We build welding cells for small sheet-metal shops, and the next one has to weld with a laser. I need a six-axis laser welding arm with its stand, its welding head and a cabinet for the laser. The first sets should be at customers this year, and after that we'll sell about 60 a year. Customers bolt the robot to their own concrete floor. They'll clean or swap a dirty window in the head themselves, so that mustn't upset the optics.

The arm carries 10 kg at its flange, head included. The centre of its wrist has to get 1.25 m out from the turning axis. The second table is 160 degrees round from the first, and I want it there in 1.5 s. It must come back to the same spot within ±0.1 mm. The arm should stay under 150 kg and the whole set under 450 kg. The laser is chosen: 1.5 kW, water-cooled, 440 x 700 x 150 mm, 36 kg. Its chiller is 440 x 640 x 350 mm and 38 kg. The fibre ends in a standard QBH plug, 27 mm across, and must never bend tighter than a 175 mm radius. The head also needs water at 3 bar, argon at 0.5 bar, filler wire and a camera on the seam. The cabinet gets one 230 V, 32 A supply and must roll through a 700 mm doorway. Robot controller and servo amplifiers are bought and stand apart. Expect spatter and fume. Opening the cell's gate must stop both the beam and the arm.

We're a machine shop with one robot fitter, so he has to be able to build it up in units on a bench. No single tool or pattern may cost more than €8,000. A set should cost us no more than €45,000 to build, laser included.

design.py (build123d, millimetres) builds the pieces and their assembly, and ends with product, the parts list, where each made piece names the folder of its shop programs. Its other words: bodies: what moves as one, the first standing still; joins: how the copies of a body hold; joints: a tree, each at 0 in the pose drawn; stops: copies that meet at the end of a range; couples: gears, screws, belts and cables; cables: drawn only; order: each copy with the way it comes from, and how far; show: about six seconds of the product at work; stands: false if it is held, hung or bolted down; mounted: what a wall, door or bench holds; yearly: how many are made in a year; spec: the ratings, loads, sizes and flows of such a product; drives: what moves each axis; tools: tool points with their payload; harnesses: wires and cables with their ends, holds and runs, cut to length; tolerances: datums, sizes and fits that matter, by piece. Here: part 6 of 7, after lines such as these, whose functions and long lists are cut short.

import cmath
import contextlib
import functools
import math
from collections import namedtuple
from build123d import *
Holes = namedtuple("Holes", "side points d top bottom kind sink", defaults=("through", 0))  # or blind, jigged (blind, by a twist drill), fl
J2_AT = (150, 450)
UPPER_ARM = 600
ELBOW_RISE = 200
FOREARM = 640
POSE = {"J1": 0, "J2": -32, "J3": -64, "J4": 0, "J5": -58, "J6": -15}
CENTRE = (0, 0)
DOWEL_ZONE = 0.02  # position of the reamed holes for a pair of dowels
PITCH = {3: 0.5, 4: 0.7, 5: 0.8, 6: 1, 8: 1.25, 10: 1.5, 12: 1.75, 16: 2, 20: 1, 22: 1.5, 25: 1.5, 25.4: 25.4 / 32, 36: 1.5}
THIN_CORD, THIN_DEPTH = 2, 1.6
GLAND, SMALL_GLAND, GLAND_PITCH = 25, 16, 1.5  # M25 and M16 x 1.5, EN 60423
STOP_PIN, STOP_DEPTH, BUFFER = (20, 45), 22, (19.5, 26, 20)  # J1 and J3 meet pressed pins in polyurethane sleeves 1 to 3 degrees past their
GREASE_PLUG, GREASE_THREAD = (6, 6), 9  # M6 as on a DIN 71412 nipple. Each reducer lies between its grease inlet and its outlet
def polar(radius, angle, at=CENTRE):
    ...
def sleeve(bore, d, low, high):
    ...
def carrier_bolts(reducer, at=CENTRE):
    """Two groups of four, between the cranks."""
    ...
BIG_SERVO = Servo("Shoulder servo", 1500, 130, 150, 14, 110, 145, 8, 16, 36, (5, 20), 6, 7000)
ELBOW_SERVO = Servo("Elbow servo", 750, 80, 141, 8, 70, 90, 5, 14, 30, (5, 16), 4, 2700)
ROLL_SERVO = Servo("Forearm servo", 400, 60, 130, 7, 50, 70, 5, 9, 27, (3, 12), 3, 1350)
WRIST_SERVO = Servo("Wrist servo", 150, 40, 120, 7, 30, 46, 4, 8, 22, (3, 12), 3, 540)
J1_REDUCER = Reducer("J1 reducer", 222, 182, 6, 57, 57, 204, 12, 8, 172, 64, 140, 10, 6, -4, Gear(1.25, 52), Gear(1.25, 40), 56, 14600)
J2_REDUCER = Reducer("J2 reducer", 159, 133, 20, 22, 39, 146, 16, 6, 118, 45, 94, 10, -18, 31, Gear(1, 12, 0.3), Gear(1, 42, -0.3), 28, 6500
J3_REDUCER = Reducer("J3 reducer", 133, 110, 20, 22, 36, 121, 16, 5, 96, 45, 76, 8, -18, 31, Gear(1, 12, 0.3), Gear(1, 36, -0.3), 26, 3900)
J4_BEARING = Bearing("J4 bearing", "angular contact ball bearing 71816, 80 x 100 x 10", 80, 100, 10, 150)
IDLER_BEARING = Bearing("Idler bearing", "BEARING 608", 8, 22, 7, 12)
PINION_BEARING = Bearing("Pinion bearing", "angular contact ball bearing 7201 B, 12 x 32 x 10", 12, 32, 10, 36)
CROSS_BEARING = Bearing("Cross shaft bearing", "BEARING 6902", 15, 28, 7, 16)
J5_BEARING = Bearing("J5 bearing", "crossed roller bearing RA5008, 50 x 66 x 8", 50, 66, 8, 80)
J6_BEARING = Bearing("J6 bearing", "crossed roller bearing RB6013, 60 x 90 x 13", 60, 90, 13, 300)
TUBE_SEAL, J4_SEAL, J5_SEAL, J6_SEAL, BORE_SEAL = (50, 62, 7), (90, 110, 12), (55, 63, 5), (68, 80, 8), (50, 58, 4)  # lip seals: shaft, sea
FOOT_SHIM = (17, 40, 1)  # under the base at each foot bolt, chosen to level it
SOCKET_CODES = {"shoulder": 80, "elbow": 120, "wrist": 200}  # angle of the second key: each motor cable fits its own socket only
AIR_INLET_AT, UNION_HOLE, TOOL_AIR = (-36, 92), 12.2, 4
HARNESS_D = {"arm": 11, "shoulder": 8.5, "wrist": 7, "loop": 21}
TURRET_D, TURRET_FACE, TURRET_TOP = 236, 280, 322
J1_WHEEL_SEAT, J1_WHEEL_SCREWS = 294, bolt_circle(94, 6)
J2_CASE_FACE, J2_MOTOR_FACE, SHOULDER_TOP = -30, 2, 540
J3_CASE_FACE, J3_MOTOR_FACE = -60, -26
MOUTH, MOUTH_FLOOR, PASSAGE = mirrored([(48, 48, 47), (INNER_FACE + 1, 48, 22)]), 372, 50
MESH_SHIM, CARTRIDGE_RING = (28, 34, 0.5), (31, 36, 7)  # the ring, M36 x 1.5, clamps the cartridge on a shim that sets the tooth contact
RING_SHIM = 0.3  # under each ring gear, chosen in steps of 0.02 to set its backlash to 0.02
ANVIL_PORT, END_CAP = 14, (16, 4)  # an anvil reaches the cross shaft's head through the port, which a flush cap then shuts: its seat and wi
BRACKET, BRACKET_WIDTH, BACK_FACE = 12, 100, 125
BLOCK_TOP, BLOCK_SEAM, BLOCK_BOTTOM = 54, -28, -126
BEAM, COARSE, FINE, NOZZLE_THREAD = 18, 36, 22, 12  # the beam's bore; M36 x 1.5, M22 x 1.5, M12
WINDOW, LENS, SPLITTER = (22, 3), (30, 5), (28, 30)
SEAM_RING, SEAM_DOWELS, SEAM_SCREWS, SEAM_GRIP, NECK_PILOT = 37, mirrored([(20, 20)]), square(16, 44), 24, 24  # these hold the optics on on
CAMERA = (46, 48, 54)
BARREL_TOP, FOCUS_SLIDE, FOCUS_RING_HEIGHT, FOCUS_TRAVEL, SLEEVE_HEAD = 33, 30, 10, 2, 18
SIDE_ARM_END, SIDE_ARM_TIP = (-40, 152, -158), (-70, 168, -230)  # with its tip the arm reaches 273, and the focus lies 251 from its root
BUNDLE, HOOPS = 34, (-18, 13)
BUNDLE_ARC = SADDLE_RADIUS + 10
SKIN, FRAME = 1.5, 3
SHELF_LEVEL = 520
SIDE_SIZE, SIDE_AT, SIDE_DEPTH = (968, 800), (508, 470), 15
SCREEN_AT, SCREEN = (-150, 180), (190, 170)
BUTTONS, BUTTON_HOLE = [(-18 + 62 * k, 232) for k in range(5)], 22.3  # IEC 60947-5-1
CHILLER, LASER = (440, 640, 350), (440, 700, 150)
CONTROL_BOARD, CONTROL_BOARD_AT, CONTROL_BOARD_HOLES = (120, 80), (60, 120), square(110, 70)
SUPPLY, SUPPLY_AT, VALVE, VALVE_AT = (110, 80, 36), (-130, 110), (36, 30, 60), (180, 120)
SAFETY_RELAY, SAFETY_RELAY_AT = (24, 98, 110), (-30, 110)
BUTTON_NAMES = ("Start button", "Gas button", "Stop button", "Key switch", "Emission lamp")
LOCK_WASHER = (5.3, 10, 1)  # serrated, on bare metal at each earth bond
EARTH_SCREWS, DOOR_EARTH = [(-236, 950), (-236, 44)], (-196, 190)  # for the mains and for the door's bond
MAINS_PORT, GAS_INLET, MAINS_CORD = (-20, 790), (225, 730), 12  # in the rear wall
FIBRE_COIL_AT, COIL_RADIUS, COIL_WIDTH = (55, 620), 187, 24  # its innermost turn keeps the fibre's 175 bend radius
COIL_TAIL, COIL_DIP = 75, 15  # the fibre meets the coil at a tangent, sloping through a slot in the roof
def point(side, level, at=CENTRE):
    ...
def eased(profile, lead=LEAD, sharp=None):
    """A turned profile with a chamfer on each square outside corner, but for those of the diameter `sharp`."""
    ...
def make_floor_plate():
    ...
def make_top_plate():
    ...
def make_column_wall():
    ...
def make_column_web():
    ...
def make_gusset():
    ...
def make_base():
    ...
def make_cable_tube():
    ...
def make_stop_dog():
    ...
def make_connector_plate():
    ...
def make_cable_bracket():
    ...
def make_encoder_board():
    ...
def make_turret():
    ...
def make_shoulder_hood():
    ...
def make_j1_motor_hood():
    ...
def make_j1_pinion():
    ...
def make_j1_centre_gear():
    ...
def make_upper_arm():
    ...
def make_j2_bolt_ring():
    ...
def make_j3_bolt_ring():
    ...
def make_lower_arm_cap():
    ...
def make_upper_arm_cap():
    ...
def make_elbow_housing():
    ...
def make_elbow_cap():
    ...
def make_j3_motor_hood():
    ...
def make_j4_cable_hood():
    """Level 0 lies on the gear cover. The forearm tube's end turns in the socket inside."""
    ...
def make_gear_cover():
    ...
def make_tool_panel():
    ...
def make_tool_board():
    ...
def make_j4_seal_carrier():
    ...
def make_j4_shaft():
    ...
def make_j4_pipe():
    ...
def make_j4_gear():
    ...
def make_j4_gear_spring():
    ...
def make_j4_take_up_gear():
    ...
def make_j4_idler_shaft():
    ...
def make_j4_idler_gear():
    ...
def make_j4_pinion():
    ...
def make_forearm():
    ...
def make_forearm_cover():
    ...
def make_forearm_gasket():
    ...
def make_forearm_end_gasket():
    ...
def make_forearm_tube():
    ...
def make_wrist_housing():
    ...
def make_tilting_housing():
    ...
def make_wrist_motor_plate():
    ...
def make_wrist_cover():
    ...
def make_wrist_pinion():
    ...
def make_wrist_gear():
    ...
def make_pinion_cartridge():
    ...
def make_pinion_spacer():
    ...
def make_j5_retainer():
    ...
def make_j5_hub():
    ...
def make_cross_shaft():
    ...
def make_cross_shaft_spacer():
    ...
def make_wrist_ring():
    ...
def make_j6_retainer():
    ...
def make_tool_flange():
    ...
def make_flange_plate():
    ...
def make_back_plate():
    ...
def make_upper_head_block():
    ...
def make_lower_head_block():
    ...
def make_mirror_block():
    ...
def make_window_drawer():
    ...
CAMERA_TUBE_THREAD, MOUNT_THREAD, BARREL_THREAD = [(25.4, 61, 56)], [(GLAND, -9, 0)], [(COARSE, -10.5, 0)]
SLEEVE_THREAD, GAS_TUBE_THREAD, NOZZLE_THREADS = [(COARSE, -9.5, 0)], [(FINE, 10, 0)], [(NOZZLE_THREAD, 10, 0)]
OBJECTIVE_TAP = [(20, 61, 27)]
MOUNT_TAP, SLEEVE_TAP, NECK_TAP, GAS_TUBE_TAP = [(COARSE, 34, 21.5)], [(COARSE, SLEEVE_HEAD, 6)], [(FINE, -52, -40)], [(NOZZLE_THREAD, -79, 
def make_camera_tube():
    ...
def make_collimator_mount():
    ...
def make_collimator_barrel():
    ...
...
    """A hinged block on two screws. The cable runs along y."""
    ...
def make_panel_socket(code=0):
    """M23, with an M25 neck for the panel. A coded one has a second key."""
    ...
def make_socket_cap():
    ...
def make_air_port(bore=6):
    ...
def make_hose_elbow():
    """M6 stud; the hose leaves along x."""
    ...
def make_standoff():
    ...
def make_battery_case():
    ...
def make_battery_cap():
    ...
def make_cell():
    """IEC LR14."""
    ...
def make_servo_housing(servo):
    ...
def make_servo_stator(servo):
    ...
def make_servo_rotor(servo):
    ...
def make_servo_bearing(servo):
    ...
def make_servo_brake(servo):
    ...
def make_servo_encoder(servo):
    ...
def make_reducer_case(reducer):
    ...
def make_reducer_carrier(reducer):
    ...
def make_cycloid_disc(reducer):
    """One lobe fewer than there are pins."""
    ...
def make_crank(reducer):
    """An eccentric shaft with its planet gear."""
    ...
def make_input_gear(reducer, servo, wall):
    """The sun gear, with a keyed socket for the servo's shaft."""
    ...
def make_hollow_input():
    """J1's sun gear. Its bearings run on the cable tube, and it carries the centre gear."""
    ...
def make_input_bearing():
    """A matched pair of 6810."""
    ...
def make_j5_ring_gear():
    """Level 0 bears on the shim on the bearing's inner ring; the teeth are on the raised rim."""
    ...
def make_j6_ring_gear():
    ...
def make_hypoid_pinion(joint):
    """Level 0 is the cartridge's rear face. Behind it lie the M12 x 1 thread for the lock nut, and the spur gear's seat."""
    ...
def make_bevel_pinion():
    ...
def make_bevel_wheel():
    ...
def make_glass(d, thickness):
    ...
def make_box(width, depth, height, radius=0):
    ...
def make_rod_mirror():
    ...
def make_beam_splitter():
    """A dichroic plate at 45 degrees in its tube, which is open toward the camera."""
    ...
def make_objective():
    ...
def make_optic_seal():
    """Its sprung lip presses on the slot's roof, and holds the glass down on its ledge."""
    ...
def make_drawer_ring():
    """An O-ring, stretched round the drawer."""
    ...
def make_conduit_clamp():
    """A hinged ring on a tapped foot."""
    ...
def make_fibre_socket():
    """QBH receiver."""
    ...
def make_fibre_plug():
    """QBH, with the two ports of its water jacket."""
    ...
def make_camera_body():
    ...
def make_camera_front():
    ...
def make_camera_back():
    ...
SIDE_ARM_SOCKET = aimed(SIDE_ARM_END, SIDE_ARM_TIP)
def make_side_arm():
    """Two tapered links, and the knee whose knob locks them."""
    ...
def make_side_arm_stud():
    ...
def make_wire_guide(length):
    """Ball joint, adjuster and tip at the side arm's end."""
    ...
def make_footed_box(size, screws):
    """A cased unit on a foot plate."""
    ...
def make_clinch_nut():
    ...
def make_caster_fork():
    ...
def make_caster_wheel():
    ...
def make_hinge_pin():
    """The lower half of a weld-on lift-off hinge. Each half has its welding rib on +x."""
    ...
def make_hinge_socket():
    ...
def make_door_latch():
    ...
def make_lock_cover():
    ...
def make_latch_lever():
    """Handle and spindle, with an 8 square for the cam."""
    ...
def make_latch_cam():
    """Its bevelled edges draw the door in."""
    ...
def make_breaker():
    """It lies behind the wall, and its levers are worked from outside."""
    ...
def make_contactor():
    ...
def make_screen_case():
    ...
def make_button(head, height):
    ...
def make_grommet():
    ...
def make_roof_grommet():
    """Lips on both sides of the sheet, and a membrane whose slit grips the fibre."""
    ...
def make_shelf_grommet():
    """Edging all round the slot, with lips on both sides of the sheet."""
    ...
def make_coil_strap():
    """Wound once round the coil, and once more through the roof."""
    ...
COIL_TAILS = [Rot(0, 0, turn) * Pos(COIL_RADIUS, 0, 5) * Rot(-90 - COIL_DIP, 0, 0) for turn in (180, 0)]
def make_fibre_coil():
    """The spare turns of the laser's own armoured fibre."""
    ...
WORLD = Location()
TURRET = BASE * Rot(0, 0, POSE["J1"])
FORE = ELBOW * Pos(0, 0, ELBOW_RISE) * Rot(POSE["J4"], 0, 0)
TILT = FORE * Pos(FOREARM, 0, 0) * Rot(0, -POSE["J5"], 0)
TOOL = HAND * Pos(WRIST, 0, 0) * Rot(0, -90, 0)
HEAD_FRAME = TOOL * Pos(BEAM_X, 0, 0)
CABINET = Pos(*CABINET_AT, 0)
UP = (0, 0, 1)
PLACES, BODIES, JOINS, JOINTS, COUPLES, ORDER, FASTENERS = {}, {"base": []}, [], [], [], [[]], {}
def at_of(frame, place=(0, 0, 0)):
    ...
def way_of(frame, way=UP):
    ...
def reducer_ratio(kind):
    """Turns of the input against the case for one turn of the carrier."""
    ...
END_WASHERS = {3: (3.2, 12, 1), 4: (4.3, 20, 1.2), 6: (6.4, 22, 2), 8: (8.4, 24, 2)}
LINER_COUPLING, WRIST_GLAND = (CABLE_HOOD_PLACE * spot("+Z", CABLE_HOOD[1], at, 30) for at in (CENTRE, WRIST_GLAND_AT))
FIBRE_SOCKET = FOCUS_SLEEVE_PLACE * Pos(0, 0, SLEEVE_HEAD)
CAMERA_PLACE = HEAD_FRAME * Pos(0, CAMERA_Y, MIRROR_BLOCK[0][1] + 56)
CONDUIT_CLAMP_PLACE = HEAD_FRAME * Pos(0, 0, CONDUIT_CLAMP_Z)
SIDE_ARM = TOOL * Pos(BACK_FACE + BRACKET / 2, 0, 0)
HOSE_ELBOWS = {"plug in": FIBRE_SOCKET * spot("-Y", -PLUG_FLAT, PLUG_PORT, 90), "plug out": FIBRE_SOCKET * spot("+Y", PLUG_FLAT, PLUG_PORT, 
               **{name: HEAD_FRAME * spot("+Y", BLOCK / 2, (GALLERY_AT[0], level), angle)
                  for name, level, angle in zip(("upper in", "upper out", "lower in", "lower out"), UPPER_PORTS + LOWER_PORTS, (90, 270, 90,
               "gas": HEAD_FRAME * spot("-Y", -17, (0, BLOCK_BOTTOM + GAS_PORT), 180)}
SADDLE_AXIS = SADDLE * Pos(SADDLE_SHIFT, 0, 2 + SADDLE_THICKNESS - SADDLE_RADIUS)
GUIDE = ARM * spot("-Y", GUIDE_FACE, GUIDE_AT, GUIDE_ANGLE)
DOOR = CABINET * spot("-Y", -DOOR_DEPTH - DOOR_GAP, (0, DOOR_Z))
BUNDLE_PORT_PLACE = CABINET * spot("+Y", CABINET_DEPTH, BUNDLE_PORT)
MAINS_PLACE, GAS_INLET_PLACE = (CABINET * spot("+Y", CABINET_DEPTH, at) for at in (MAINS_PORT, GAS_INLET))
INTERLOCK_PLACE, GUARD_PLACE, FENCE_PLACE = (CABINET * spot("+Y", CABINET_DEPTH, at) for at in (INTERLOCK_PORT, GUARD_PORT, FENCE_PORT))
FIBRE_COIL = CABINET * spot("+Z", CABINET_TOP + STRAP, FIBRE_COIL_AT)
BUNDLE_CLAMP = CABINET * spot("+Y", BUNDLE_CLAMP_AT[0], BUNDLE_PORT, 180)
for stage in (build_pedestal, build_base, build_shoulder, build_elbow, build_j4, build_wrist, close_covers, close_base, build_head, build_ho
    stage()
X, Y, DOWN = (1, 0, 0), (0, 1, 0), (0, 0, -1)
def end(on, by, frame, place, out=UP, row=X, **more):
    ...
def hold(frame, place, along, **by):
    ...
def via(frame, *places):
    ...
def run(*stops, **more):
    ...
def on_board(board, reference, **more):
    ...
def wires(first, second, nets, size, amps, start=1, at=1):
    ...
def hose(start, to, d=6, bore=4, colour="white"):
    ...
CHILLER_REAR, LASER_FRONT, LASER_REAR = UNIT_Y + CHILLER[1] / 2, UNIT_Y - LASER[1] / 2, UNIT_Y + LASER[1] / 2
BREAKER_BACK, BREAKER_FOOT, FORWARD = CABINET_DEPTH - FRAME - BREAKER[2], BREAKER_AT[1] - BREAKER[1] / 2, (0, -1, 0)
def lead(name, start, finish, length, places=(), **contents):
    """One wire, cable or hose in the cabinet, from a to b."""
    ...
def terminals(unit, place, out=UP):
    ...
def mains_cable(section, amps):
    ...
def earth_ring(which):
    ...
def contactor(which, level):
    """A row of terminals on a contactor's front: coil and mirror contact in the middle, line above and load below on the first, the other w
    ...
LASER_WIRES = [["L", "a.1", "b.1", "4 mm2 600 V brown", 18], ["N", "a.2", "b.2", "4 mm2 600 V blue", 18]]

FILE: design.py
MAINS_LEADS = [
    {"name": "Mains cord", "after": "Bundle grommet-1", "cables": mains_cable(6, 27), "holds": {"gland": hold(MAINS_PLACE, (0, 0, 12), UP, by="Mains gland-1")},
     "ends": {"a": {"by": "open", "at": at_of(MAINS_PLACE, (0, 0, 70)), "out": way_of(MAINS_PLACE, DOWN)}, "b": terminals("Mains breaker", (-125, BREAKER_BACK, 790), FORWARD)},
     "runs": [run("a", 58, "gland", 250, *via(CABINET, (-72, 876, 790)), "b")]},
    lead("Contactor feed", terminals("Mains breaker", (-170, BREAKER_BACK, 830), FORWARD), contactor(0, 24), 335, [(-150, 850, 840), (-10, 840, 870)], wires=LASER_WIRES),
    lead("Contactor link", contactor(0, -24), contactor(1, -24), 120, [(47, 868, 828)], wires=LASER_WIRES),
    lead("Laser mains", contactor(1, 24), terminals("Laser source", (90, 740, SHELF_LEVEL + LASER[2])), 320, [(84, 790, 840)], wires=LASER_WIRES),
    lead("Laser earth", terminals("Mains breaker", (-170, BREAKER_BACK, 775), FORWARD), terminals("Laser source", (-170, 760, SHELF_LEVEL + LASER[2])), 230,
         wires=[["PE", "a.1", "b.1", "4 mm2 green-yellow", 0]]),
    lead("Chiller mains", terminals("Mains breaker", (-125, 960, BREAKER_FOOT), DOWN), terminals("Chiller", (-125, CHILLER_REAR, 380), Y), 420, [(-125, 955, 460)], cables=mains_cable(1.5, 8)),
    lead("Supply mains", terminals("Mains breaker", (-215, BREAKER_BACK, 775), FORWARD), terminals("Power supply", (SUPPLY_AT[0] - 30, SUPPLY_AT[1], SHELF_LEVEL + SUPPLY[2])), 940,
         [(-205, 500, 690), (-170, 180, 676)], cables=mains_cable(1.5, 0.4)),
    lead("Cabinet earth", terminals("Mains breaker", (-190, 960, BREAKER_FOOT), DOWN), earth_ring(0), 260, [(-186, 952, 560)], wires=[["PE", "a.1", "b.1", "6 mm2 green-yellow", 0]]),
    lead("Door earth", earth_ring(1), end("Earth screw M5x10-3", "ring M5", DOOR, (*DOOR_EARTH, -SIDE_DEPTH - LOCK_WASHER[2]), (0, -1, 0), DOWN), 370, [(-190, 6, 600), (-160, 40, 570), (-180, 44, 526)],
         wires=[["PE", "a.1", "b.1", "2.5 mm2 flex green-yellow", 0]], after="@door"),
]
LASER_COOLING = [  # the chiller's flow switch lies in the laser's own interlock
    *[lead(f"Laser {way}", end("Chiller-1", "fitting", CABINET, (x, CHILLER_REAR, 380), Y), end("Laser source-1", "fitting", CABINET, (x, LASER_REAR, 610), Y), 320,
           [(x, 962, 480), (x, 962, 550)], cables=[hose("a", "b", 12, 9)]) for way, x in (("feed", -20), ("return", 30))],
    lead("Flow switch", terminals("Chiller", (-70, CHILLER_REAR, 380), Y), terminals("Laser source", (-70, LASER_REAR, 610), Y), 290, [(-70, 955, 510)],
         wires=wires("a", "b", "FLOW1 FLOW2", "AWG22", 0.1)),
]
GAS_SUPPLY = lead("Gas supply", end("Gas port-1", "fitting", GAS_INLET_PLACE, (0, 0, -12), DOWN),
                  end("Gas valve-1", "fitting", CABINET, (VALVE_AT[0], VALVE_AT[1] - VALVE[1] / 2, SHELF_LEVEL + 20), FORWARD), 1080,
                  [(212, 600, 682), (210, 220, 684), (196, 70, 620)], cables=[hose("a", "b")])


def in_series(net, *pins):
    """Wires that join contacts one after another: each pair of pins is one wire."""
    return [[f"{net}{k + 1}", a, b, "AWG22 yellow", 0.1] for k, (a, b) in enumerate(zip(pins[::2], pins[1::2]))]


CONTROL_HARNESS = {
    "name": "Control", "after": "Bundle grommet-1",
    "ends": {**{f"j{k}": on_board("Interlock", f"J{k}", keyed="numbered, and cut to reach its own socket") for k in range(1, 8)},
             "supply": terminals("Power supply", (SUPPLY_AT[0] + 36, SUPPLY_AT[1], SHELF_LEVEL + SUPPLY[2])),
             **{row: end("Safety relay-1", "pluggable 3.81 8", CABINET, (SAFETY_RELAY_AT[0], SAFETY_RELAY_AT[1] + y, SHELF_LEVEL + SAFETY_RELAY[2]), UP, Y, keyed="coding pins")
                for row, y in (("inputs", -24), ("outputs", 24))},  # A1 A2 S11 S12 S21 S22 S33 S34, and 13 23 33 34 14 24
             "screen": end("Screen case-1", "pluggable 3.81 2", CABINET, (*SCREEN_AT, CONSOLE_TOP - 30), DOWN),
             "laser": end("Laser source-1", "pluggable 3.81 7", CABINET, (110, LASER_FRONT, 650), FORWARD),
             "valve": end("Gas valve-1", "lead", CABINET, (*VALVE_AT, SHELF_LEVEL + VALVE[2])),
             "robot": end("Panel socket-2", "M23 17", INTERLOCK_PLACE, (0, 0, -12), DOWN), "guard": end("Panel socket-3", "M23 9", GUARD_PLACE, (0, 0, -12), DOWN),
             "fence": end("Panel socket-4", "M23 6", FENCE_PLACE, (0, 0, -12), DOWN),
             "km1": contactor(0, 0), "km2": contactor(1, 0),
             **{name.split()[0].lower(): end(f"{name}-1", "ferrule", CABINET, (*at, CONSOLE_TOP - 32), DOWN, pitch=18 / poles)
                for name, at, poles in zip(BUTTON_NAMES, BUTTONS, (2, 2, 8, 4, 2))}},
    "holds": {"low": hold(CABINET, (*CONTROL_BOARD_AT, 620), UP), "middle": hold(CABINET, (56, 130, 720), UP), "high": hold(CABINET, (80, 200, 820), UP),
              "rear": hold(CABINET, (20, 720, 740), Y)},
    "runs": [*[run(f"j{k}", 105, "low") for k in range(1, 8)], run("low", 295, *via(CABINET, (10, 44, 640), (-70, 50, 630)), "supply"), run("low", 145, "valve"),
             run("low", 104, "middle", 135, "high", cover="spiral"), *[run("middle", 135, unit) for unit in ("inputs", "outputs", "laser")],
             *[run("high", length, unit) for unit, length in (("screen", 285), ("start", 175), ("gas", 135), ("stop", 135), ("key", 165), ("emission", 210))],
             run("middle", 635, *via(CABINET, (50, 180, 762), (30, 450, 730)), "rear", cover="sleeve"),
             *[run("rear", length, unit, cover="sleeve") for unit, length in (("robot", 215), ("guard", 220), ("fence", 240), ("km1", 240), ("km2", 245))]],
    "wires": [*wires("supply", "j1", "+24V GND", "AWG22", 1.2), *wires("j2", "gas", "V24 GAS", "AWG22", 0.2), *wires("j2", "emission", "ARMED GND", "AWG22", 0.1, 3),
              *wires("j3", "screen", "V24 GND", "AWG24", 0.3), *wires("j4", "laser", "ARMED GND FIRE READY", "AWG24", 0.1),
              *wires("j5", "robot", "V24 GND BEAM GASON READY", "AWG24", 0.1), *wires("j6", "valve", "GAS GND", "AWG24", 0.2),
              *wires("j7", "inputs", "V24 GND", "AWG22", 0.1), *wires("j7", "outputs", "V24 V24 V24 ARMED", "AWG22", 0.2, 3),
              *[wire for k in (1, 2) for wire in wires("outputs", f"km{k}", f"COIL{k}", "AWG22", 0.2, 4 + k) + [["GND", f"km{k}.2", f"j7.{6 + k}", "AWG22 black", 0.2]]],
              *in_series("CHA", "inputs.3", "stop.1", "stop.2", "key.1", "key.2", "guard.1", "guard.2", "robot.6", "robot.7", "inputs.4"),
              *in_series("CHB", "inputs.5", "stop.3", "stop.4", "key.3", "key.4", "guard.3", "guard.4", "robot.8", "robot.9", "inputs.6"),
              *in_series("RESET", "inputs.7", "start.1", "start.2", "km1.3", "km1.4", "km2.3", "km2.4", "inputs.8"),
              *wires("stop", "robot", "LOOP1 LOOP2 LOOP3 LOOP4", "AWG24", 0.1, 5, 10), *wires("guard", "fence", "FENCE1 FENCE2 FENCE3 FENCE4", "AWG22", 0.1, 5)],
    "cables": [{"kind": "3x0.25 screened cable", "d": 4.2, "from": "robot", "to": "laser",  # the robot sets the power by 0 to 10 V
                "cores": [[net, str(14 + k), str(5 + k), colour, 0.01] for k, (net, colour) in enumerate((("SET", "white"), ("AGND", "brown"), ("SCREEN", "grey")))]}],
}
LASER_DATA = lead("Laser data", end("Screen case-1", "RJ45", CABINET, (SCREEN_AT[0], SCREEN_AT[1] - 50, CONSOLE_TOP - 30), DOWN),  # power, ramps and faults at the screen
                  end("Laser source-1", "RJ45", CABINET, (-120, LASER_FRONT, 650), FORWARD), 320, [(-130, 130, 700)], cables=[{"kind": "Cat6 cable", "d": 5.5, "from": "a", "to": "b"}])

# The fibre is one length from the source to the head, listed as a riser, a coil and a core of the dress pack. Its plug is
# threaded up one roof slot, down the other, out of the rear wall and through guide and hoops; grommets and conduit are split, and go on after.
FIBRE_RISER = {
    "name": "Fibre riser", "after": "Fibre coil-1",
    "ends": {"source": end("Laser source-1", "lead", CABINET, (FIBRE_COIL_AT[0] - COIL_RADIUS, 385, SHELF_LEVEL + LASER[2])),
             "coil": end("Fibre coil-1", "lead", FIBRE_COIL * COIL_TAILS[0], (0, 0, COIL_TAIL))},
    "runs": [run("source", 295, "coil")],
    "cables": [{"kind": "black armoured fibre", "d": 8, "from": "source", "to": "coil"}],
}
SLACK_LOOP = [(-630, 980, 800), (-720, 1190, 570), (-630, 1215, 230), (-450, 930, 60), (-340, 560, 120), (-290, 350, 430), (-275, 250, 750), (-228, 222, 1030)]
HOSE_ENDS = {name: end(f"Hose elbow-{k + 1}", "fitting", place, (18, 0, 11), X, Y) for k, (name, place) in enumerate(HOSE_ELBOWS.items())}

HEAD_HOSES = [{"name": name, "after": "Conduit clamp-1", "ends": {a: HOSE_ENDS[a], b: HOSE_ENDS[b]}, "runs": [run(a, length, *via(HEAD_FRAME, *places), b)], "cables": [hose(a, b)]}
              for name, a, b, length, places in (("Upper water link", "plug out", "upper in", 175, [(-28, 30, 160)]), ("Lower water link", "upper out", "lower in", 47, []))]
DRESS_PACK = {  # it slides through the guide and the saddle's hoops, and its slack hangs behind the robot
    "name": "Dress pack", "after": "@cabinet",
    "ends": {"coil": end("Fibre coil-1", "lead", FIBRE_COIL * COIL_TAILS[1], (0, 0, COIL_TAIL)),
             "feed": end("Chiller-1", "fitting", CABINET, (90, CHILLER_REAR, 380), Y), "return": end("Chiller-1", "fitting", CABINET, (120, CHILLER_REAR, 380), Y),
             "valve": end("Gas valve-1", "fitting", CABINET, (VALVE_AT[0], VALVE_AT[1] + VALVE[1] / 2, SHELF_LEVEL + 20), Y),
             "screen": end("Screen case-1", "M8 4", CABINET, (SCREEN_AT[0] + 50, SCREEN_AT[1] + 50, CONSOLE_TOP - 30), DOWN),
             "fibre": end("Fibre socket-1", "mould", FIBRE_SOCKET, (0, 0, 64), drawn="Fibre plug-1"),
             "camera": end("Camera body-1", "M8 4", CAMERA_PLACE, (-CAMERA[0] / 2, 12, 30), (-1, 0, 0), Y, exit=way_of(HEAD_FRAME)),
             **{name: HOSE_ENDS[name] for name in ("plug in", "lower out", "gas")}},
    "holds": {"gather": hold(BUNDLE_PORT_PLACE, (0, 0, -60), UP), "wall": hold(BUNDLE_CLAMP, (0, 0, 0), UP, by="Conduit clamp-2"),
              "head": hold(CONDUIT_CLAMP_PLACE, (0, 0, 0), UP, by="Conduit clamp-1")},
    "runs": [run("coil", 258, "gather"),
             *[run(name, 590, *via(CABINET, (x, 950, 450), (x + 10, 945, 660), (x + 50, 875, 770)), "gather") for name, x in (("feed", 90), ("return", 120))],
             run("valve", 955, *via(CABINET, (184, 186, 600), (186, 250, 690), (195, 800, 810)), "gather"),
             run("screen", 860, *via(CABINET, (-80, 320, 820), (160, 760, 835)), "gather"),
             run("gather", 96, "wall", cover="conduit 28"),
             run("wall", 4250, *via(WORLD, *SLACK_LOOP), *via(GUIDE, *[point("Y", level, GUIDE_RING) for level in (-40, 0, 40)]),
                 *via(TURRET, (-232, -165, 940), (-215, -110, 1130), (-135, -65, 1250), (-10, -18, 1305)),
                 *via(SADDLE_AXIS, *[point("Y", 0, polar(BUNDLE_ARC, 90 - angle)) for angle in (HOOPS[0], 0, HOOPS[1])]),
                 *via(TURRET, (339, 10, 1180), (470, 22, 1118), (585, 38, 1050)), "head", cover="conduit 28"),
             run("head", 70, "fibre", cover="sleeve"), run("head", 70, "plug in"),
             run("head", 404, *via(HEAD_FRAME, (2, 36, 215), (-4, 44, 140), (-4, 44, -70)), "lower out"),
             run("head", 250, *via(HEAD_FRAME, (-14, -32, 215), (-34, -50, 150)), "camera"),
             run("head", 485, *via(HEAD_FRAME, (-15, -20, 215), (-25, -32, 160), (-34, -56, 20), (-44, -56, -110)), "gas")],
    "cables": [{"kind": "black armoured fibre", "d": 8, "from": "coil", "to": "fibre"}, {"kind": "USB camera robot cable", "d": 3.5, "from": "screen", "to": "camera", "amps": 0.4},
               hose("feed", "plug in"), hose("return", "lower out"), hose("valve", "gas")],
}

WIRE_GUIDE = SIDE_ARM * SIDE_ARM_SOCKET * Pos(0, 0, math.dist(SIDE_ARM_END, SIDE_ARM_TIP))
LINER_WAY = [("elbow", LINER_COUPLING, (0, 0, -12), DOWN), ("forearm", FORE, (290, 0, -3), X),
             ("forearm", FORE, (MOUTH_FLOOR, 8, -8), X), ("wrist", TILT, (20, 0, 0), X), ("flange", TOOL, (0, 0, -BRACKET), DOWN),
             ("flange", TOOL, (20, 110, -112), (0.2, 1, -0.7)), ("flange", TOOL, (40, 190, -185), (0.1, 0.5, -1)), ("flange", WIRE_GUIDE, (-22, 0, 0), X)]
WIRE_LINER = {  # the filler wire's Bowden liner goes through the hollow wrist; the feeder stands apart, and its conduit plugs into the coupling
    "d": 4, "finish": "black plastic", "through": [[body, at_of(frame, place), way_of(frame, way)] for body, frame, place, way in LINER_WAY]}


def placed(piece, shape):
    return [place * shape for place in PLACES[piece]]


if __name__ == "__main__":
    assembly = Compound(children=[
        *placed("Floor plate", make_floor_plate()),  # Floor plate
        *placed("Column web", make_column_web()),  # Column web
        *placed("Column wall", make_column_wall()),  # Column wall
        *placed("Gusset", make_gusset()),  # Gusset
        *placed("Top plate", make_top_plate()),  # Top plate
        *placed("Anchor stud", plain(eased(sleeve(0, 16, 0, 34)))),  # Anchor stud
        *placed("Washer M16", make_washer(17, 30, 3)),  # Washer M16
        *placed("Nut M16", make_nut(16, 24, 14.8)),  # Nut M16
        *placed("Levelling shim", make_washer(*FOOT_SHIM)),  # Levelling shim
        *placed("Base", make_base()),  # Base
        *placed("Stop pin", make_dowel(*STOP_PIN)),  # Stop pin
        *placed("Stop buffer", make_washer(*BUFFER)),  # Stop buffer
        *placed("O-ring 102", make_o_ring(102)),  # O-ring 102
        *placed("Turret", make_turret()),  # Turret
        *placed("Stop dog", make_stop_dog()),  # Stop dog
        *placed("O-ring 191", make_o_ring(191)),  # O-ring 191
        *placed("J1 reducer input bearing", make_input_bearing()),  # J1 reducer input bearing
        *placed("J1 reducer thrust bearing", make_washer(50.1, 70, 3)),  # J1 reducer thrust bearing
        *placed("J1 reducer case", make_reducer_case(J1_REDUCER)),  # J1 reducer case
        *placed("J1 reducer carrier", make_reducer_carrier(J1_REDUCER)),  # J1 reducer carrier
        *placed("J1 reducer input gear", make_hollow_input()),  # J1 reducer input gear
        *placed("J1 reducer crank", make_crank(J1_REDUCER)),  # J1 reducer crank
        *placed("J1 reducer disc", make_cycloid_disc(J1_REDUCER)),  # J1 reducer disc
        *placed("J1 centre gear", make_j1_centre_gear()),  # J1 centre gear
        *placed("Cap screw M5x16", make_cap_screw(5, 16)),  # Cap screw M5x16
        *placed("Cap screw M8x30", make_cap_screw(8, 30)),  # Cap screw M8x30
        *placed("Cap screw M10x30", make_cap_screw(10, 30)),  # Cap screw M10x30
        *placed("O-ring 55", make_o_ring(55)),  # O-ring 55
        *placed("Cable tube", make_cable_tube()),  # Cable tube
        *placed("Cap screw M5x12", make_cap_screw(5, 12)),  # Cap screw M5x12
        *placed("Tube seal", make_lip_seal(*TUBE_SEAL)),  # Tube seal
        *placed("Cable bracket", make_cable_bracket()),  # Cable bracket
        *placed("Arm harness clamp", make_cable_clamp(HARNESS_D["arm"])),  # Arm harness clamp
        *placed("Cap screw M4x30", make_cap_screw(4, 30)),  # Cap screw M4x30
        *placed("Shoulder harness clamp", make_cable_clamp(HARNESS_D["shoulder"])),  # Shoulder harness clamp
        *placed("Foot bolt", make_hexagon_bolt(16, 60)),  # Foot bolt
        *placed("Connector plate", make_connector_plate()),  # Connector plate
        *placed("Panel socket", make_panel_socket()),  # Panel socket
        *placed("Shoulder socket", make_panel_socket(SOCKET_CODES["shoulder"])),  # Shoulder socket
        *placed("Elbow socket", make_panel_socket(SOCKET_CODES["elbow"])),  # Elbow socket
        *placed("Wrist socket", make_panel_socket(SOCKET_CODES["wrist"])),  # Wrist socket
        *placed("Socket nut", make_nut(GLAND, 29, 4)),  # Socket nut
        *placed("Air port", make_air_port(TOOL_AIR)),  # Air port
        *placed("Thin nut M12", make_nut(12, 18, 6)),  # Thin nut M12
        *placed("Board standoff", make_standoff()),  # Board standoff
        *placed("Encoder board", make_encoder_board()),  # Encoder board
        *placed("Button screw M3x6", make_button_screw(3, 6)),  # Button screw M3x6
        *placed("Earth screw M5x12", make_cap_screw(5, 12)),  # Earth screw M5x12
        *placed("Battery case", make_battery_case()),  # Battery case
        *placed("C cell", make_cell()),  # C cell
        *placed("Battery cap", make_battery_cap()),  # Battery cap
        *placed("Button screw M5x12", make_button_screw(5, 12)),  # Button screw M5x12
        *placed("Seal bolt M8x8", make_seal_bolt(8, 8)),  # Seal bolt M8x8
        *placed("O-ring 120", make_o_ring(120)),  # O-ring 120
        *placed("Shoulder servo housing", make_servo_housing(BIG_SERVO)),  # Shoulder servo housing
        *placed("Shoulder servo stator", make_servo_stator(BIG_SERVO)),  # Shoulder servo stator
        *placed("Shoulder servo brake", make_servo_brake(BIG_SERVO)),  # Shoulder servo brake
        *placed("Shoulder servo encoder", make_servo_encoder(BIG_SERVO)),  # Shoulder servo encoder
        *placed("Shoulder servo bearing", make_servo_bearing(BIG_SERVO)),  # Shoulder servo bearing
        *placed("Shoulder servo rotor", make_servo_rotor(BIG_SERVO)),  # Shoulder servo rotor
        *placed("Key 5x20", make_key(5, 20)),  # Key 5x20
        *placed("J1 pinion", make_j1_pinion()),  # J1 pinion
        *placed("End washer M6", make_washer(*END_WASHERS[6])),  # End washer M6
        *placed("Button screw M6x16", make_button_screw(6, 16)),  # Button screw M6x16
        *placed("Cap screw M8x25", make_cap_screw(8, 25)),  # Cap screw M8x25
        *placed("Loop harness clamp", make_cable_clamp(HARNESS_D["loop"])),  # Loop harness clamp
        *placed("O-ring 125", make_o_ring(125)),  # O-ring 125
        *placed("J2 reducer case", make_reducer_case(J2_REDUCER)),  # J2 reducer case
        *placed("J2 reducer carrier", make_reducer_carrier(J2_REDUCER)),  # J2 reducer carrier
        *placed("J2 reducer input gear", make_input_gear(J2_REDUCER, BIG_SERVO, J2_MOTOR_FACE - J2_CASE_FACE)),  # J2 reducer input gear
        *placed("J2 reducer crank", make_crank(J2_REDUCER)),  # J2 reducer crank
        *placed("J2 reducer disc", make_cycloid_disc(J2_REDUCER)),  # J2 reducer disc
        *placed("Cap screw M6x25", make_cap_screw(6, 25)),  # Cap screw M6x25
        *placed("Cap screw M6x45", make_cap_screw(6, 45)),  # Cap screw M6x45
        *placed("Eyebolt", make_eyebolt()),  # Eyebolt
        *placed("Upper arm", make_upper_arm()),  # Upper arm
        *placed("J2 buffer", make_stud_buffer()),  # J2 buffer
        *placed("J2 bolt ring", make_j2_bolt_ring()),  # J2 bolt ring
        *placed("Cap screw M10x35", make_cap_screw(10, 35)),  # Cap screw M10x35
        *placed("Lower arm cap", make_lower_arm_cap()),  # Lower arm cap
        *placed("Button screw M4x10", make_button_screw(4, 10)),  # Button screw M4x10
        *placed("Conduit gland", make_gland(HARNESS_D["loop"])),  # Conduit gland
        *placed("Elbow housing", make_elbow_housing()),  # Elbow housing
        *placed("J3 reducer case", make_reducer_case(J3_REDUCER)),  # J3 reducer case
        *placed("J3 reducer carrier", make_reducer_carrier(J3_REDUCER)),  # J3 reducer carrier
        *placed("J3 reducer input gear", make_input_gear(J3_REDUCER, ELBOW_SERVO, J3_MOTOR_FACE - J3_CASE_FACE)),  # J3 reducer input gear
        *placed("J3 reducer crank", make_crank(J3_REDUCER)),  # J3 reducer crank
        *placed("J3 reducer disc", make_cycloid_disc(J3_REDUCER)),  # J3 reducer disc
        *placed("Cap screw M5x25", make_cap_screw(5, 25)),  # Cap screw M5x25
        *placed("O-ring 72", make_o_ring(72, THIN_CORD)),  # O-ring 72
        *placed("Elbow servo housing", make_servo_housing(ELBOW_SERVO)),  # Elbow servo housing
        *placed("Elbow servo stator", make_servo_stator(ELBOW_SERVO)),  # Elbow servo stator
        *placed("Elbow servo brake", make_servo_brake(ELBOW_SERVO)),  # Elbow servo brake
        *placed("Elbow servo encoder", make_servo_encoder(ELBOW_SERVO)),  # Elbow servo encoder
        *placed("Elbow servo bearing", make_servo_bearing(ELBOW_SERVO)),  # Elbow servo bearing
        *placed("Elbow servo rotor", make_servo_rotor(ELBOW_SERVO)),  # Elbow servo rotor
        *placed("Key 5x16", make_key(5, 16)),  # Key 5x16
        *placed("Cap screw M4x50", make_cap_screw(4, 50)),  # Cap screw M4x50
        *placed("Harness gland", make_gland(HARNESS_D["arm"])),  # Harness gland
        *placed("J3 bolt ring", make_j3_bolt_ring()),  # J3 bolt ring
        *placed("Cap screw M8x35", make_cap_screw(8, 35)),  # Cap screw M8x35
        *placed("Upper arm cap", make_upper_arm_cap()),  # Upper arm cap
        *placed("Tool panel", make_tool_panel()),  # Tool panel
        *placed("Tool socket", make_panel_socket()),  # Tool socket
        *placed("Socket cap", make_socket_cap()),  # Socket cap
        *placed("J4 bearing inner ring", make_inner_ring(J4_BEARING)),  # J4 bearing inner ring
        *placed("J4 bearing outer ring", make_outer_ring(J4_BEARING)),  # J4 bearing outer ring
        *placed("J4 seal carrier", make_j4_seal_carrier()),  # J4 seal carrier
        *placed("Cap screw M5x20", make_cap_screw(5, 20)),  # Cap screw M5x20
        *placed("J4 seal", make_lip_seal(*J4_SEAL)),  # J4 seal
        *placed("J4 shaft", make_j4_shaft()),  # J4 shaft
        *placed("Forearm", make_forearm()),  # Forearm
        *placed("Idler bearing inner ring", make_inner_ring(IDLER_BEARING)),  # Idler bearing inner ring
        *placed("Idler bearing outer ring", make_outer_ring(IDLER_BEARING)),  # Idler bearing outer ring
        *placed("J4 gear", make_j4_gear()),  # J4 gear
        *placed("J4 gear spring", make_j4_gear_spring()),  # J4 gear spring
        *placed("J4 take-up gear", make_j4_take_up_gear()),  # J4 take-up gear
        *placed("J4 pipe", make_j4_pipe()),  # J4 pipe
        *placed("Cap screw M6x130", make_cap_screw(6, 130)),  # Cap screw M6x130
        *placed("J4 idler shaft", make_j4_idler_shaft()),  # J4 idler shaft
        *placed("J4 idler gear", make_j4_idler_gear()),  # J4 idler gear
        *placed("Dowel", make_dowel()),  # Dowel
        *placed("Gear cover", make_gear_cover()),  # Gear cover
        *placed("Forearm servo housing", make_servo_housing(ROLL_SERVO)),  # Forearm servo housing
        *placed("Forearm servo stator", make_servo_stator(ROLL_SERVO)),  # Forearm servo stator
        *placed("Forearm servo brake", make_servo_brake(ROLL_SERVO)),  # Forearm servo brake
        *placed("Forearm servo encoder", make_servo_encoder(ROLL_SERVO)),  # Forearm servo encoder
        *placed("Forearm servo bearing", make_servo_bearing(ROLL_SERVO)),  # Forearm servo bearing
        *placed("Forearm servo rotor", make_servo_rotor(ROLL_SERVO)),  # Forearm servo rotor
        *placed("Key 3x12", make_key(3, 12)),  # Key 3x12
        *placed("J4 pinion", make_j4_pinion()),  # J4 pinion
        *placed("End washer M3", make_washer(*END_WASHERS[3])),  # End washer M3
        *placed("Button screw M3x8", make_button_screw(3, 8)),  # Button screw M3x8
        *placed("Sight glass", make_sight_glass()),  # Sight glass
        *placed("Seal bolt M8x10", make_seal_bolt(8, 10)),  # Seal bolt M8x10
        *placed("Wrist harness clamp", make_cable_clamp(HARNESS_D["wrist"])),  # Wrist harness clamp
        *placed("Forearm tube", make_forearm_tube()),  # Forearm tube
        *placed("J4 cable hood", make_j4_cable_hood()),  # J4 cable hood
        *placed("Wrist gland", make_gland(HARNESS_D["wrist"], SMALL_GLAND)),  # Wrist gland
        *placed("Wrist gland nut", make_nut(SMALL_GLAND, 19, 3)),  # Wrist gland nut
        *placed("Liner coupling", make_air_port()),  # Liner coupling
        *placed("Wrist housing", make_wrist_housing()),  # Wrist housing
        *placed("J5 seal", make_lip_seal(*J5_SEAL)),  # J5 seal
        *placed("J5 bearing inner ring", make_inner_ring(J5_BEARING)),  # J5 bearing inner ring
        *placed("J5 bearing outer ring", make_outer_ring(J5_BEARING)),  # J5 bearing outer ring
        *placed("J5 retainer", make_j5_retainer()),  # J5 retainer
        *placed("Countersunk screw M3x8", make_countersunk_screw(3, 8)),  # Countersunk screw M3x8
        *placed("Tilting housing", make_tilting_housing()),  # Tilting housing
        *placed("Wrist ring", make_wrist_ring()),  # Wrist ring
        *placed("Bore seal", make_lip_seal(*BORE_SEAL)),  # Bore seal
        *placed("Tool flange", make_tool_flange()),  # Tool flange
        *placed("J6 retainer", make_j6_retainer()),  # J6 retainer
        *placed("J6 seal", make_lip_seal(*J6_SEAL)),  # J6 seal
        *placed("J6 bearing inner ring", make_inner_ring(J6_BEARING)),  # J6 bearing inner ring
        *placed("J6 bearing outer ring", make_outer_ring(J6_BEARING)),  # J6 bearing outer ring
        *placed("J6 bevel wheel", make_bevel_wheel()),  # J6 bevel wheel
        *placed("Snap ring", make_snap_ring()),  # Snap ring
        *placed("Cap screw M4x16", make_cap_screw(4, 16)),  # Cap screw M4x16
        *placed("J5 hub", make_j5_hub()),  # J5 hub
        *placed("Cross shaft bearing inner ring", make_inner_ring(CROSS_BEARING)),  # Cross shaft bearing inner ring
        *placed("Cross shaft bearing outer ring", make_outer_ring(CROSS_BEARING)),  # Cross shaft bearing outer ring
        *placed("Cross shaft", make_cross_shaft()),  # Cross shaft
        *placed("Cross shaft spacer", make_cross_shaft_spacer()),  # Cross shaft spacer
        *placed("Key 5x12", make_key(5, 12)),  # Key 5x12
        *placed("J6 bevel pinion", make_bevel_pinion()),  # J6 bevel pinion
        *placed("Countersunk screw M4x12", make_countersunk_screw(4, 12)),  # Countersunk screw M4x12
        *placed("J5 ring gear", make_j5_ring_gear()),  # J5 ring gear
        *placed("J6 ring gear", make_j6_ring_gear()),  # J6 ring gear
        *placed("J5 ring shim", make_washer(J5_BEARING.bore + 0.1, 55, RING_SHIM)),  # J5 ring shim
        *placed("J6 ring shim", make_washer(CROSS_BEARING.bore + 0.1, 19, RING_SHIM)),  # J6 ring shim
        *placed("End washer M4", make_washer(*END_WASHERS[4])),  # End washer M4
        *placed("Button screw M4x8", make_button_screw(4, 8)),  # Button screw M4x8
        *placed("End cap", make_end_cap(*END_CAP)),  # End cap
        *placed("Pinion cartridge", make_pinion_cartridge()),  # Pinion cartridge
        *placed("Mesh shim", make_washer(*MESH_SHIM)),  # Mesh shim
        *placed("Pinion spacer", make_pinion_spacer()),  # Pinion spacer
        *placed("Pinion lock nut", make_slotted_ring(12, 22, 4, 4, 18)),  # Pinion lock nut
        *placed("Pinion bearing inner ring", make_inner_ring(PINION_BEARING)),  # Pinion bearing inner ring
        *placed("Pinion bearing outer ring", make_outer_ring(PINION_BEARING)),  # Pinion bearing outer ring
        *placed("J5 hypoid pinion", make_hypoid_pinion("J5")),  # J5 hypoid pinion
        *placed("Wrist gear", make_wrist_gear()),  # Wrist gear
        *placed("Cartridge ring", make_slotted_ring(*CARTRIDGE_RING, 2, 28)),  # Cartridge ring
        *placed("J6 hypoid pinion", make_hypoid_pinion("J6")),  # J6 hypoid pinion
        *placed("Wrist cover", make_wrist_cover()),  # Wrist cover
        *placed("Wrist dowel", make_dowel(5, 28)),  # Wrist dowel
        *placed("Seal bolt M6x8", make_seal_bolt(6, 8)),  # Seal bolt M6x8
        *placed("Wrist motor plate", make_wrist_motor_plate()),  # Wrist motor plate
        *placed("Wrist servo housing", make_servo_housing(WRIST_SERVO)),  # Wrist servo housing
        *placed("Wrist servo stator", make_servo_stator(WRIST_SERVO)),  # Wrist servo stator
        *placed("Wrist servo brake", make_servo_brake(WRIST_SERVO)),  # Wrist servo brake
        *placed("Wrist servo encoder", make_servo_encoder(WRIST_SERVO)),  # Wrist servo encoder
        *placed("Wrist servo bearing", make_servo_bearing(WRIST_SERVO)),  # Wrist servo bearing
        *placed("Wrist servo rotor", make_servo_rotor(WRIST_SERVO)),  # Wrist servo rotor
        *placed("Wrist pinion", make_wrist_pinion()),  # Wrist pinion
        *placed("Cap screw M4x12", make_cap_screw(4, 12)),  # Cap screw M4x12
        *placed("Cap screw M5x30", make_cap_screw(5, 30)),  # Cap screw M5x30
        *placed("Tool board", make_tool_board()),  # Tool board
        *placed("Forearm gasket", make_forearm_gasket()),  # Forearm gasket
        *placed("Forearm end gasket", make_forearm_end_gasket()),  # Forearm end gasket
        *placed("Forearm cover", make_forearm_cover()),  # Forearm cover
        *placed("Cap screw M4x25", make_cap_screw(4, 25)),  # Cap screw M4x25
        *placed("Elbow cap", make_elbow_cap()),  # Elbow cap
        *placed("J3 motor hood", make_j3_motor_hood()),  # J3 motor hood
        *placed("J1 motor hood", make_j1_motor_hood()),  # J1 motor hood
        *placed("Shoulder hood", make_shoulder_hood()),  # Shoulder hood
        *placed("Insert M4", plain(sleeve(4, 5, -6, 0))),  # Insert M4
        *placed("Cap screw M4x35", make_cap_screw(4, 35)),  # Cap screw M4x35
        *placed("Flange plate", make_flange_plate()),  # Flange plate
        *placed("Back plate", make_back_plate()),  # Back plate
        *placed("Cap screw M6x20", make_cap_screw(6, 20)),  # Cap screw M6x20
        *placed("Lower head block", make_lower_head_block()),  # Lower head block
        *placed("Sealing plug M6x6", make_set_screw(6, 6)),  # Sealing plug M6x6
        *placed("Taper plug M6x6", make_set_screw(*GREASE_PLUG)),  # Taper plug M6x6
        *placed("Beam splitter", make_beam_splitter()),  # Beam splitter
        *placed("Set screw M4x12", make_set_screw(4, 12)),  # Set screw M4x12
        *placed("Mirror block", make_mirror_block()),  # Mirror block
        *placed("Cap screw M4x20", make_cap_screw(4, 20)),  # Cap screw M4x20
        *placed("Camera mirror", make_rod_mirror()),  # Camera mirror
        *placed("Camera tube", make_camera_tube()),  # Camera tube
        *placed("Camera objective", make_objective()),  # Camera objective
        *placed("Thumb screw M3x10", make_thumb_screw(3, 10)),  # Thumb screw M3x10
        *placed("Camera body", make_camera_body()),  # Camera body
        *placed("Camera front", make_camera_front()),  # Camera front
        *placed("Camera back", make_camera_back()),  # Camera back
        *placed("Focus neck", make_focus_neck()),  # Focus neck
        *placed("Gas tube", make_gas_tube()),  # Gas tube
        *placed("Nozzle", make_nozzle()),  # Nozzle
        *placed("O-ring 37", make_o_ring(SEAM_RING)),  # O-ring 37
        *placed("Upper head block", make_upper_head_block()),  # Upper head block
        *placed("Cap screw M3x30", make_cap_screw(3, 30)),  # Cap screw M3x30
        *placed("Collimator mount", make_collimator_mount()),  # Collimator mount
        *placed("Collimator lens", make_glass(*LENS)),  # Collimator lens
        *placed("O-ring 28", make_o_ring(28, THIN_CORD)),  # O-ring 28
        *placed("Collimator barrel", make_collimator_barrel()),  # Collimator barrel
        *placed("Focus sleeve", make_focus_sleeve()),  # Focus sleeve
        *placed("Focus ring", make_focus_ring()),  # Focus ring
        *placed("Set screw M4x8", make_set_screw(4, 8)),  # Set screw M4x8
        *placed("Fibre socket", make_fibre_socket()),  # Fibre socket
        *placed("Fibre plug", make_fibre_plug()),  # Fibre plug
        *placed("Hose elbow", make_hose_elbow()),  # Hose elbow
        *placed("Conduit clamp", make_conduit_clamp()),  # Conduit clamp
        *placed("Window drawer", make_window_drawer()),  # Window drawer
        *placed("Drawer O-ring", make_drawer_ring()),  # Drawer O-ring
        *placed("Protective window", make_glass(*WINDOW)),  # Protective window
        *placed("Optic seal", make_optic_seal()),  # Optic seal
        *placed("Focus lens", make_glass(*WINDOW)),  # Focus lens
        *placed("Side arm stud", make_side_arm_stud()),  # Side arm stud
        *placed("Side arm links", make_side_arm()),  # Side arm links
        *placed("Wire guide", make_wire_guide(math.dist(SIDE_ARM_END, SIDE_ARM_TIP))),  # Wire guide
        *placed("Bundle guide", make_bundle_guide()),  # Bundle guide
        *placed("Holder plate", make_holder_plate()),  # Holder plate
        *placed("Holder post", make_holder_post()),  # Holder post
        *placed("Holder rod", make_holder_rod()),  # Holder rod
        *placed("Set screw M4x4", make_set_screw(4, 4)),  # Set screw M4x4
        *placed("Saddle", make_saddle()),  # Saddle
        *placed("End washer M8", make_washer(*END_WASHERS[8])),  # End washer M8
        *placed("Cap screw M8x20", make_cap_screw(8, 20)),  # Cap screw M8x20
        *placed("Cabinet floor", make_cabinet_floor()),  # Cabinet floor
        *placed("Side frame", make_side_frame()),  # Side frame
        *placed("Shelf", make_shelf()),  # Shelf
        *placed("Clinch nut M5", make_clinch_nut()),  # Clinch nut M5
        *placed("Front frame", make_front_frame()),  # Front frame
        *placed("Rear wall", make_rear_wall()),  # Rear wall
        *placed("Bundle bracket", make_bundle_bracket()),  # Bundle bracket
        *placed("Cabinet roof", make_cabinet_roof()),  # Cabinet roof
        *placed("Console", make_console()),  # Console
        *placed("Console cheek", make_console_cheek()),  # Console cheek
        *placed("Panel boss", make_washer(5, 12, SIDE_DEPTH - SKIN)),  # Panel boss
        *placed("Hinge pin", make_hinge_pin()),  # Hinge pin
        *placed("Push bar cap", make_push_bar_cap()),  # Push bar cap
        *placed("Push bar", make_push_bar()),  # Push bar
        *placed("Button screw M8x35", make_button_screw(8, 35)),  # Button screw M8x35
        *placed("Caster fork", make_caster_fork()),  # Caster fork
        *placed("Caster wheel", make_caster_wheel()),  # Caster wheel
        *placed("Chiller", make_footed_box(CHILLER, CHILLER_FEET)),  # Chiller
        *placed("Cap screw M5x8", make_cap_screw(5, 8)),  # Cap screw M5x8
        *placed("Laser source", make_footed_box(LASER, LASER_FEET)),  # Laser source
        *placed("Power supply", make_footed_box(SUPPLY, SUPPLY_FEET)),  # Power supply
        *placed("Gas valve", make_footed_box(VALVE, VALVE_FEET)),  # Gas valve
        *placed("Safety relay", make_footed_box(SAFETY_RELAY, RELAY_FEET)),  # Safety relay
        *placed("Serrated washer", make_washer(*LOCK_WASHER)),  # Serrated washer
        *placed("Earth screw M5x10", make_cap_screw(5, 10)),  # Earth screw M5x10
        *placed("Interlock board", make_interlock_board()),  # Interlock board
        *placed("Mains breaker", make_breaker()),  # Mains breaker
        *placed("Laser contactor", make_contactor()),  # Laser contactor
        *placed("Mains gland", make_gland(MAINS_CORD)),  # Mains gland
        *placed("Gas port", make_air_port()),  # Gas port
        *placed("Screen case", make_screen_case()),  # Screen case
        *placed("Screen glass", make_box(SCREEN[0] - 24, SCREEN[1] - 24, 2)),  # Screen glass
        *placed("Start button", make_button(22.5, 12)),  # Start button
        *placed("Button nut", make_nut(22, 27, 4)),  # Button nut
        *placed("Gas button", make_button(22.5, 12)),  # Gas button
        *placed("Stop button", make_button(32, 26)),  # Stop button
        *placed("Key switch", make_button(22.5, 14)),  # Key switch
        *placed("Emission lamp", make_button(26, 18)),  # Emission lamp
        *placed("Bundle grommet", make_grommet()),  # Bundle grommet
        *placed("Fibre coil", make_fibre_coil()),  # Fibre coil
        *placed("Roof grommet", make_roof_grommet()),  # Roof grommet
        *placed("Shelf grommet", make_shelf_grommet()),  # Shelf grommet
        *placed("Coil strap", make_coil_strap()),  # Coil strap
        *placed("Door", make_door()),  # Door
        *placed("Hinge socket", make_hinge_socket()),  # Hinge socket
        *placed("Door latch", make_door_latch()),  # Door latch
        *placed("Lock cover", make_lock_cover()),  # Lock cover
        *placed("Latch lever", make_latch_lever()),  # Latch lever
        *placed("Latch cam", make_latch_cam()),  # Latch cam
        *placed("Button screw M5x8", make_button_screw(5, 8)),  # Button screw M5x8
        *placed("Side panel", make_side_panel()),  # Side panel
        *placed("Button screw M5x10", make_button_screw(5, 10)),  # Button screw M5x10
    ])

# ================================================================ product
S235, DC01, C45 = "mild steel S235", "steel DC01", "steel C45"

SHAFT_STEEL, GEAR_STEEL = "alloy steel 42CrMo4", "case-hardening steel 16MnCr5"
A356, AL6061 = "aluminium A356", "aluminium 6061-T6"
YELLOW, BLACK, WHITE, RED = "#f0d018 paint", "#18181a paint", "#d4d6cb paint", "#6e1220 paint"
BLACKENED, BLUE = "blackened steel", "#1c62c4 anodised"
STANDARD = {"Cap screw": "ISO4762", "Earth screw": "ISO4762", "Button screw": "ISO7380", "Countersunk screw": "ISO10642", "Set screw": "ISO4026"}
OTHER_SCREWS = {"Seal bolt": "low-head plug bolt {} with bonded washer", "Sealing plug": "socket plug screw {}, coated with sealant", "Thumb screw": "knurled thumb screw {}",
                "Taper plug": "socket taper plug {}, DIN 158 thread, sealed with light thread lock"}


def made(folder, material, finish):
    return {"folder": folder, "material": material, "finish": finish, **({"threads": PLANNED[folder]} if folder in PLANNED else {})}


def bought(name, finish=None, grams=None, threads=None, **more):
    return {key: value for key, value in {"bought": name, "finish": finish, "grams": grams, "threads": threads, **more}.items() if value}


def thread(outside, d, start, end, at=CENTRE, pitch=None):
    return {"male": outside, "d": d, "pitch": pitch or PITCH[d], "from": [*at, start], "to": [*at, end]}


male, female = functools.partial(thread, True), functools.partial(thread, False)
HOSE_MOUTH = (16, 0, 11)
PLANNED = {
    "upper_head_block": [female(GLAND, BLOCK_TOP, BLOCK_TOP - 11)],
    "camera_tube": [male(*CAMERA_TUBE_THREAD[0]), female(*OBJECTIVE_TAP[0])],
    "collimator_mount": [male(*MOUNT_THREAD[0]), female(*MOUNT_TAP[0])],
    "collimator_barrel": [male(*BARREL_THREAD[0])],
    "focus_sleeve": [male(*SLEEVE_THREAD[0]), female(*SLEEVE_TAP[0])],
    "focus_ring": [female(COARSE, FOCUS_RING_HEIGHT, 0)],
    "focus_neck": [female(*NECK_TAP[0])],
    "gas_tube": [male(*GAS_TUBE_THREAD[0]), female(*GAS_TUBE_TAP[0])],
    "nozzle": [male(*NOZZLE_THREADS[0])],
}


def fastener(kind, d, length):
    if kind in STANDARD:
        return bought(f"{STANDARD[kind]} M{d}x{length}")
    return bought(OTHER_SCREWS[kind].format(f"M{d} x {length}"), "zinc steel", 1 if kind.endswith("plug") else d - 2, [male(d, 0, -length)])


def servo_parts(kind):
    name = f"AC servo motor 200 V {kind.watts} W, {kind.frame} flange, with shaft seal, 24 V brake and absolute encoder"
    parts = {"housing": (BLACK, 0.22, None), "stator": ("copper", 0.4, None), "brake": ("steel", 0.15, None), "encoder": ("#c8281e plastic", 0.03, None),
             "bearing": ("steel", (kind.shaft + 6) / kind.grams, None), "rotor": ("steel", 0.18, [female(kind.tap, -kind.reach, 3 * kind.tap - kind.reach)])}
    return {f"{kind.name} {part}": bought(name, finish, round(share * kind.grams), threads) for part, (finish, share, threads) in parts.items()}


def reducer_name(kind):
    return f"two-stage cycloidal reducer {kind.d} mm, {reducer_ratio(kind):.4g} : 1, with main bearings and seal"


def reducer_parts(kind):
    output = [female(kind.out_screw, kind.face, kind.face - 18, at) for at in carrier_bolts(kind)]
    hub = [female(5, TURRET_FACE - J1_WHEEL_SEAT, TURRET_FACE - J1_WHEEL_SEAT + 9, at) for at in J1_WHEEL_SCREWS if kind is J1_REDUCER]
    parts = {"case": (BLACKENED, 0.34, None), "carrier": ("steel", 0.37, output), "input gear": ("steel", 0.04 if hub else 0.02, hub), "disc": ("steel", 0.11, None), "crank": ("steel", 0.02, None)}
    return {f"{kind.name} {part}": bought(reducer_name(kind), finish, round(share * kind.grams), threads) for part, (finish, share, threads) in parts.items()}


def bearing_parts(kind):
    return {f"{kind.name} {ring} ring": bought(kind.bought, "steel", round(share * kind.grams)) for ring, share in (("inner", 0.4), ("outer", 0.6))}


def dowelled(cuts):
    return {"features": [{"at": list(point(cut.side, (cut.top + cut.bottom) / 2, at)), "position": DOWEL_ZONE}
                         for cut in cuts if isinstance(cut, Holes) and cut.kind == "reamed" for at in cut.points]}


def drive(joint, kind, copy, rated, peak, speed, **more):
    return {"joint": joint, "by": [f"{kind.name} stator-{copy}", f"{kind.name} rotor-{copy}"], "rated": rated, "peak": peak, "speed": speed, "brake": True, **more}


def torch_at(forward, left, height):
    """The joints' moves that bring the wrist's centre to a place in the base's frame, with the head upright and facing the same way at every place."""
    turn, out, rise = math.degrees(math.atan2(left, forward)), math.hypot(forward, left) - J2_AT[0], height - J2_AT[1]
    span, diagonal = math.hypot(out, rise), math.hypot(FOREARM, ELBOW_RISE)
    lean = math.atan2(out, rise) - math.acos((UPPER_ARM ** 2 + span ** 2 - diagonal ** 2) / (2 * UPPER_ARM * span))
    slope = math.atan2(rise - UPPER_ARM * math.cos(lean), out - UPPER_ARM * math.sin(lean)) - math.atan2(ELBOW_RISE, FOREARM)
    angles = {"J1": turn, "J2": math.degrees(lean), "J3": math.degrees(slope + lean), "J4": 0, "J5": -90 - math.degrees(slope), "J6": turn}
    return {joint: round(angle - POSE[joint], 1) for joint, angle in angles.items()}


product = {
    "name": "Six-axis laser welding arm",
    "yearly": 60,
    "pieces": {
        "Floor plate": made("floor_plate", S235, BLACK),
        "Column web": made("column_web", S235, BLACK),
        "Column wall": made("column_wall", S235, BLACK),
        "Gusset": made("gusset", S235, BLACK),
        "Top plate": made("top_plate", S235, BLACK),
        "Base": made("base", "cast iron", BLACK),
        "Turret": made("turret", A356, YELLOW),
        "Stop dog": made("stop_dog", C45, BLACKENED),
        "J1 centre gear": made("j1_centre_gear", GEAR_STEEL, "steel"),
        "Cable tube": made("cable_tube", C45, BLACKENED),
        "Cable bracket": made("cable_bracket", DC01, BLACK),
        "Connector plate": made("connector_plate", DC01, BLACK),
        "Encoder board": made("encoder_board", "FR4", "green plastic"),
        "J1 pinion": made("j1_pinion", GEAR_STEEL, "steel"),
        "Upper arm": made("upper_arm", A356, YELLOW),
        "Lower arm cap": made("lower_arm_cap", AL6061, YELLOW),
        "Elbow housing": made("elbow_housing", A356, YELLOW),
        "Upper arm cap": made("upper_arm_cap", AL6061, YELLOW),
        "Tool panel": made("tool_panel", DC01, BLACK),
        "J4 seal carrier": made("j4_seal_carrier", AL6061, BLACK),
        "J4 shaft": made("j4_shaft", SHAFT_STEEL, BLACKENED),
        "Forearm": made("forearm", A356, YELLOW),
        "J4 gear": made("j4_gear", GEAR_STEEL, "steel"),
        "J4 pipe": made("j4_pipe", C45, BLACKENED),
        "J4 idler shaft": made("j4_idler_shaft", GEAR_STEEL, "steel"),
        "J4 idler gear": made("j4_idler_gear", GEAR_STEEL, "steel"),
        "Gear cover": made("gear_cover", AL6061, BLACK),
        "J4 pinion": made("j4_pinion", GEAR_STEEL, "steel"),
        "Wrist housing": made("wrist_housing", A356, BLACK),
        "J5 retainer": made("j5_retainer", C45, BLACKENED),
        "Tilting housing": made("tilting_housing", A356, BLACK),
        "Wrist ring": made("wrist_ring", "PTFE", "white plastic"),
        "Tool flange": made("tool_flange", SHAFT_STEEL, BLACKENED),
        "J6 retainer": made("j6_retainer", AL6061, BLACK),
        "J5 hub": made("j5_hub", SHAFT_STEEL, BLACKENED),
        "Cross shaft": made("cross_shaft", SHAFT_STEEL, BLACKENED),
        "Pinion cartridge": made("pinion_cartridge", C45, BLACKENED),
        "Wrist gear": made("wrist_gear", GEAR_STEEL, "steel"),
        "Wrist cover": made("wrist_cover", AL6061, BLACK),
        "Wrist motor plate": made("wrist_motor_plate", AL6061, BLACK),
        "Wrist pinion": made("wrist_pinion", GEAR_STEEL, "steel"),
        "Tool board": made("tool_board", "FR4", "green plastic"),
        "Forearm cover": made("forearm_cover", A356, YELLOW),
        "Elbow cap": made("elbow_cap", "PA12", BLACK),
        "J3 motor hood": made("j3_motor_hood", "PA12", YELLOW),
        "J1 motor hood": made("j1_motor_hood", "PA12", YELLOW),
        "Shoulder hood": made("shoulder_hood", "PA12", YELLOW),
        "Flange plate": made("flange_plate", AL6061, BLACK),
        "Back plate": made("back_plate", AL6061, BLACK),
        "Lower head block": made("lower_head_block", AL6061, "aluminium"),
        "Mirror block": made("mirror_block", AL6061, "aluminium"),
        "Camera tube": made("camera_tube", AL6061, "aluminium"),
        "Focus neck": made("focus_neck", AL6061, "aluminium"),
        "Gas tube": made("gas_tube", AL6061, "aluminium"),
        "Nozzle": made("nozzle", "copper", "copper"),
        "Upper head block": made("upper_head_block", AL6061, "aluminium"),
        "Collimator mount": made("collimator_mount", AL6061, "aluminium"),
        "Collimator barrel": made("collimator_barrel", AL6061, "aluminium"),
        "Window drawer": made("window_drawer", AL6061, BLUE),
        "Bundle guide": made("bundle_guide", "PA12", BLACK),
        "Holder plate": made("holder_plate", AL6061, "aluminium"),
        "Holder post": made("holder_post", AL6061, "aluminium"),
        "Holder rod": made("holder_rod", AL6061, BLACK),
        "Saddle": made("saddle", "PA12", BLACK),
        "Cabinet floor": made("cabinet_floor", S235, BLACK),
        "Side frame": made("side_frame", DC01, BLACK),
        "Shelf": made("shelf", DC01, BLACK),
        "Front frame": made("front_frame", DC01, BLACK),
        "Rear wall": made("rear_wall", DC01, BLACK),
        "Cabinet roof": made("cabinet_roof", DC01, WHITE),
        "Console": made("console", DC01, WHITE),
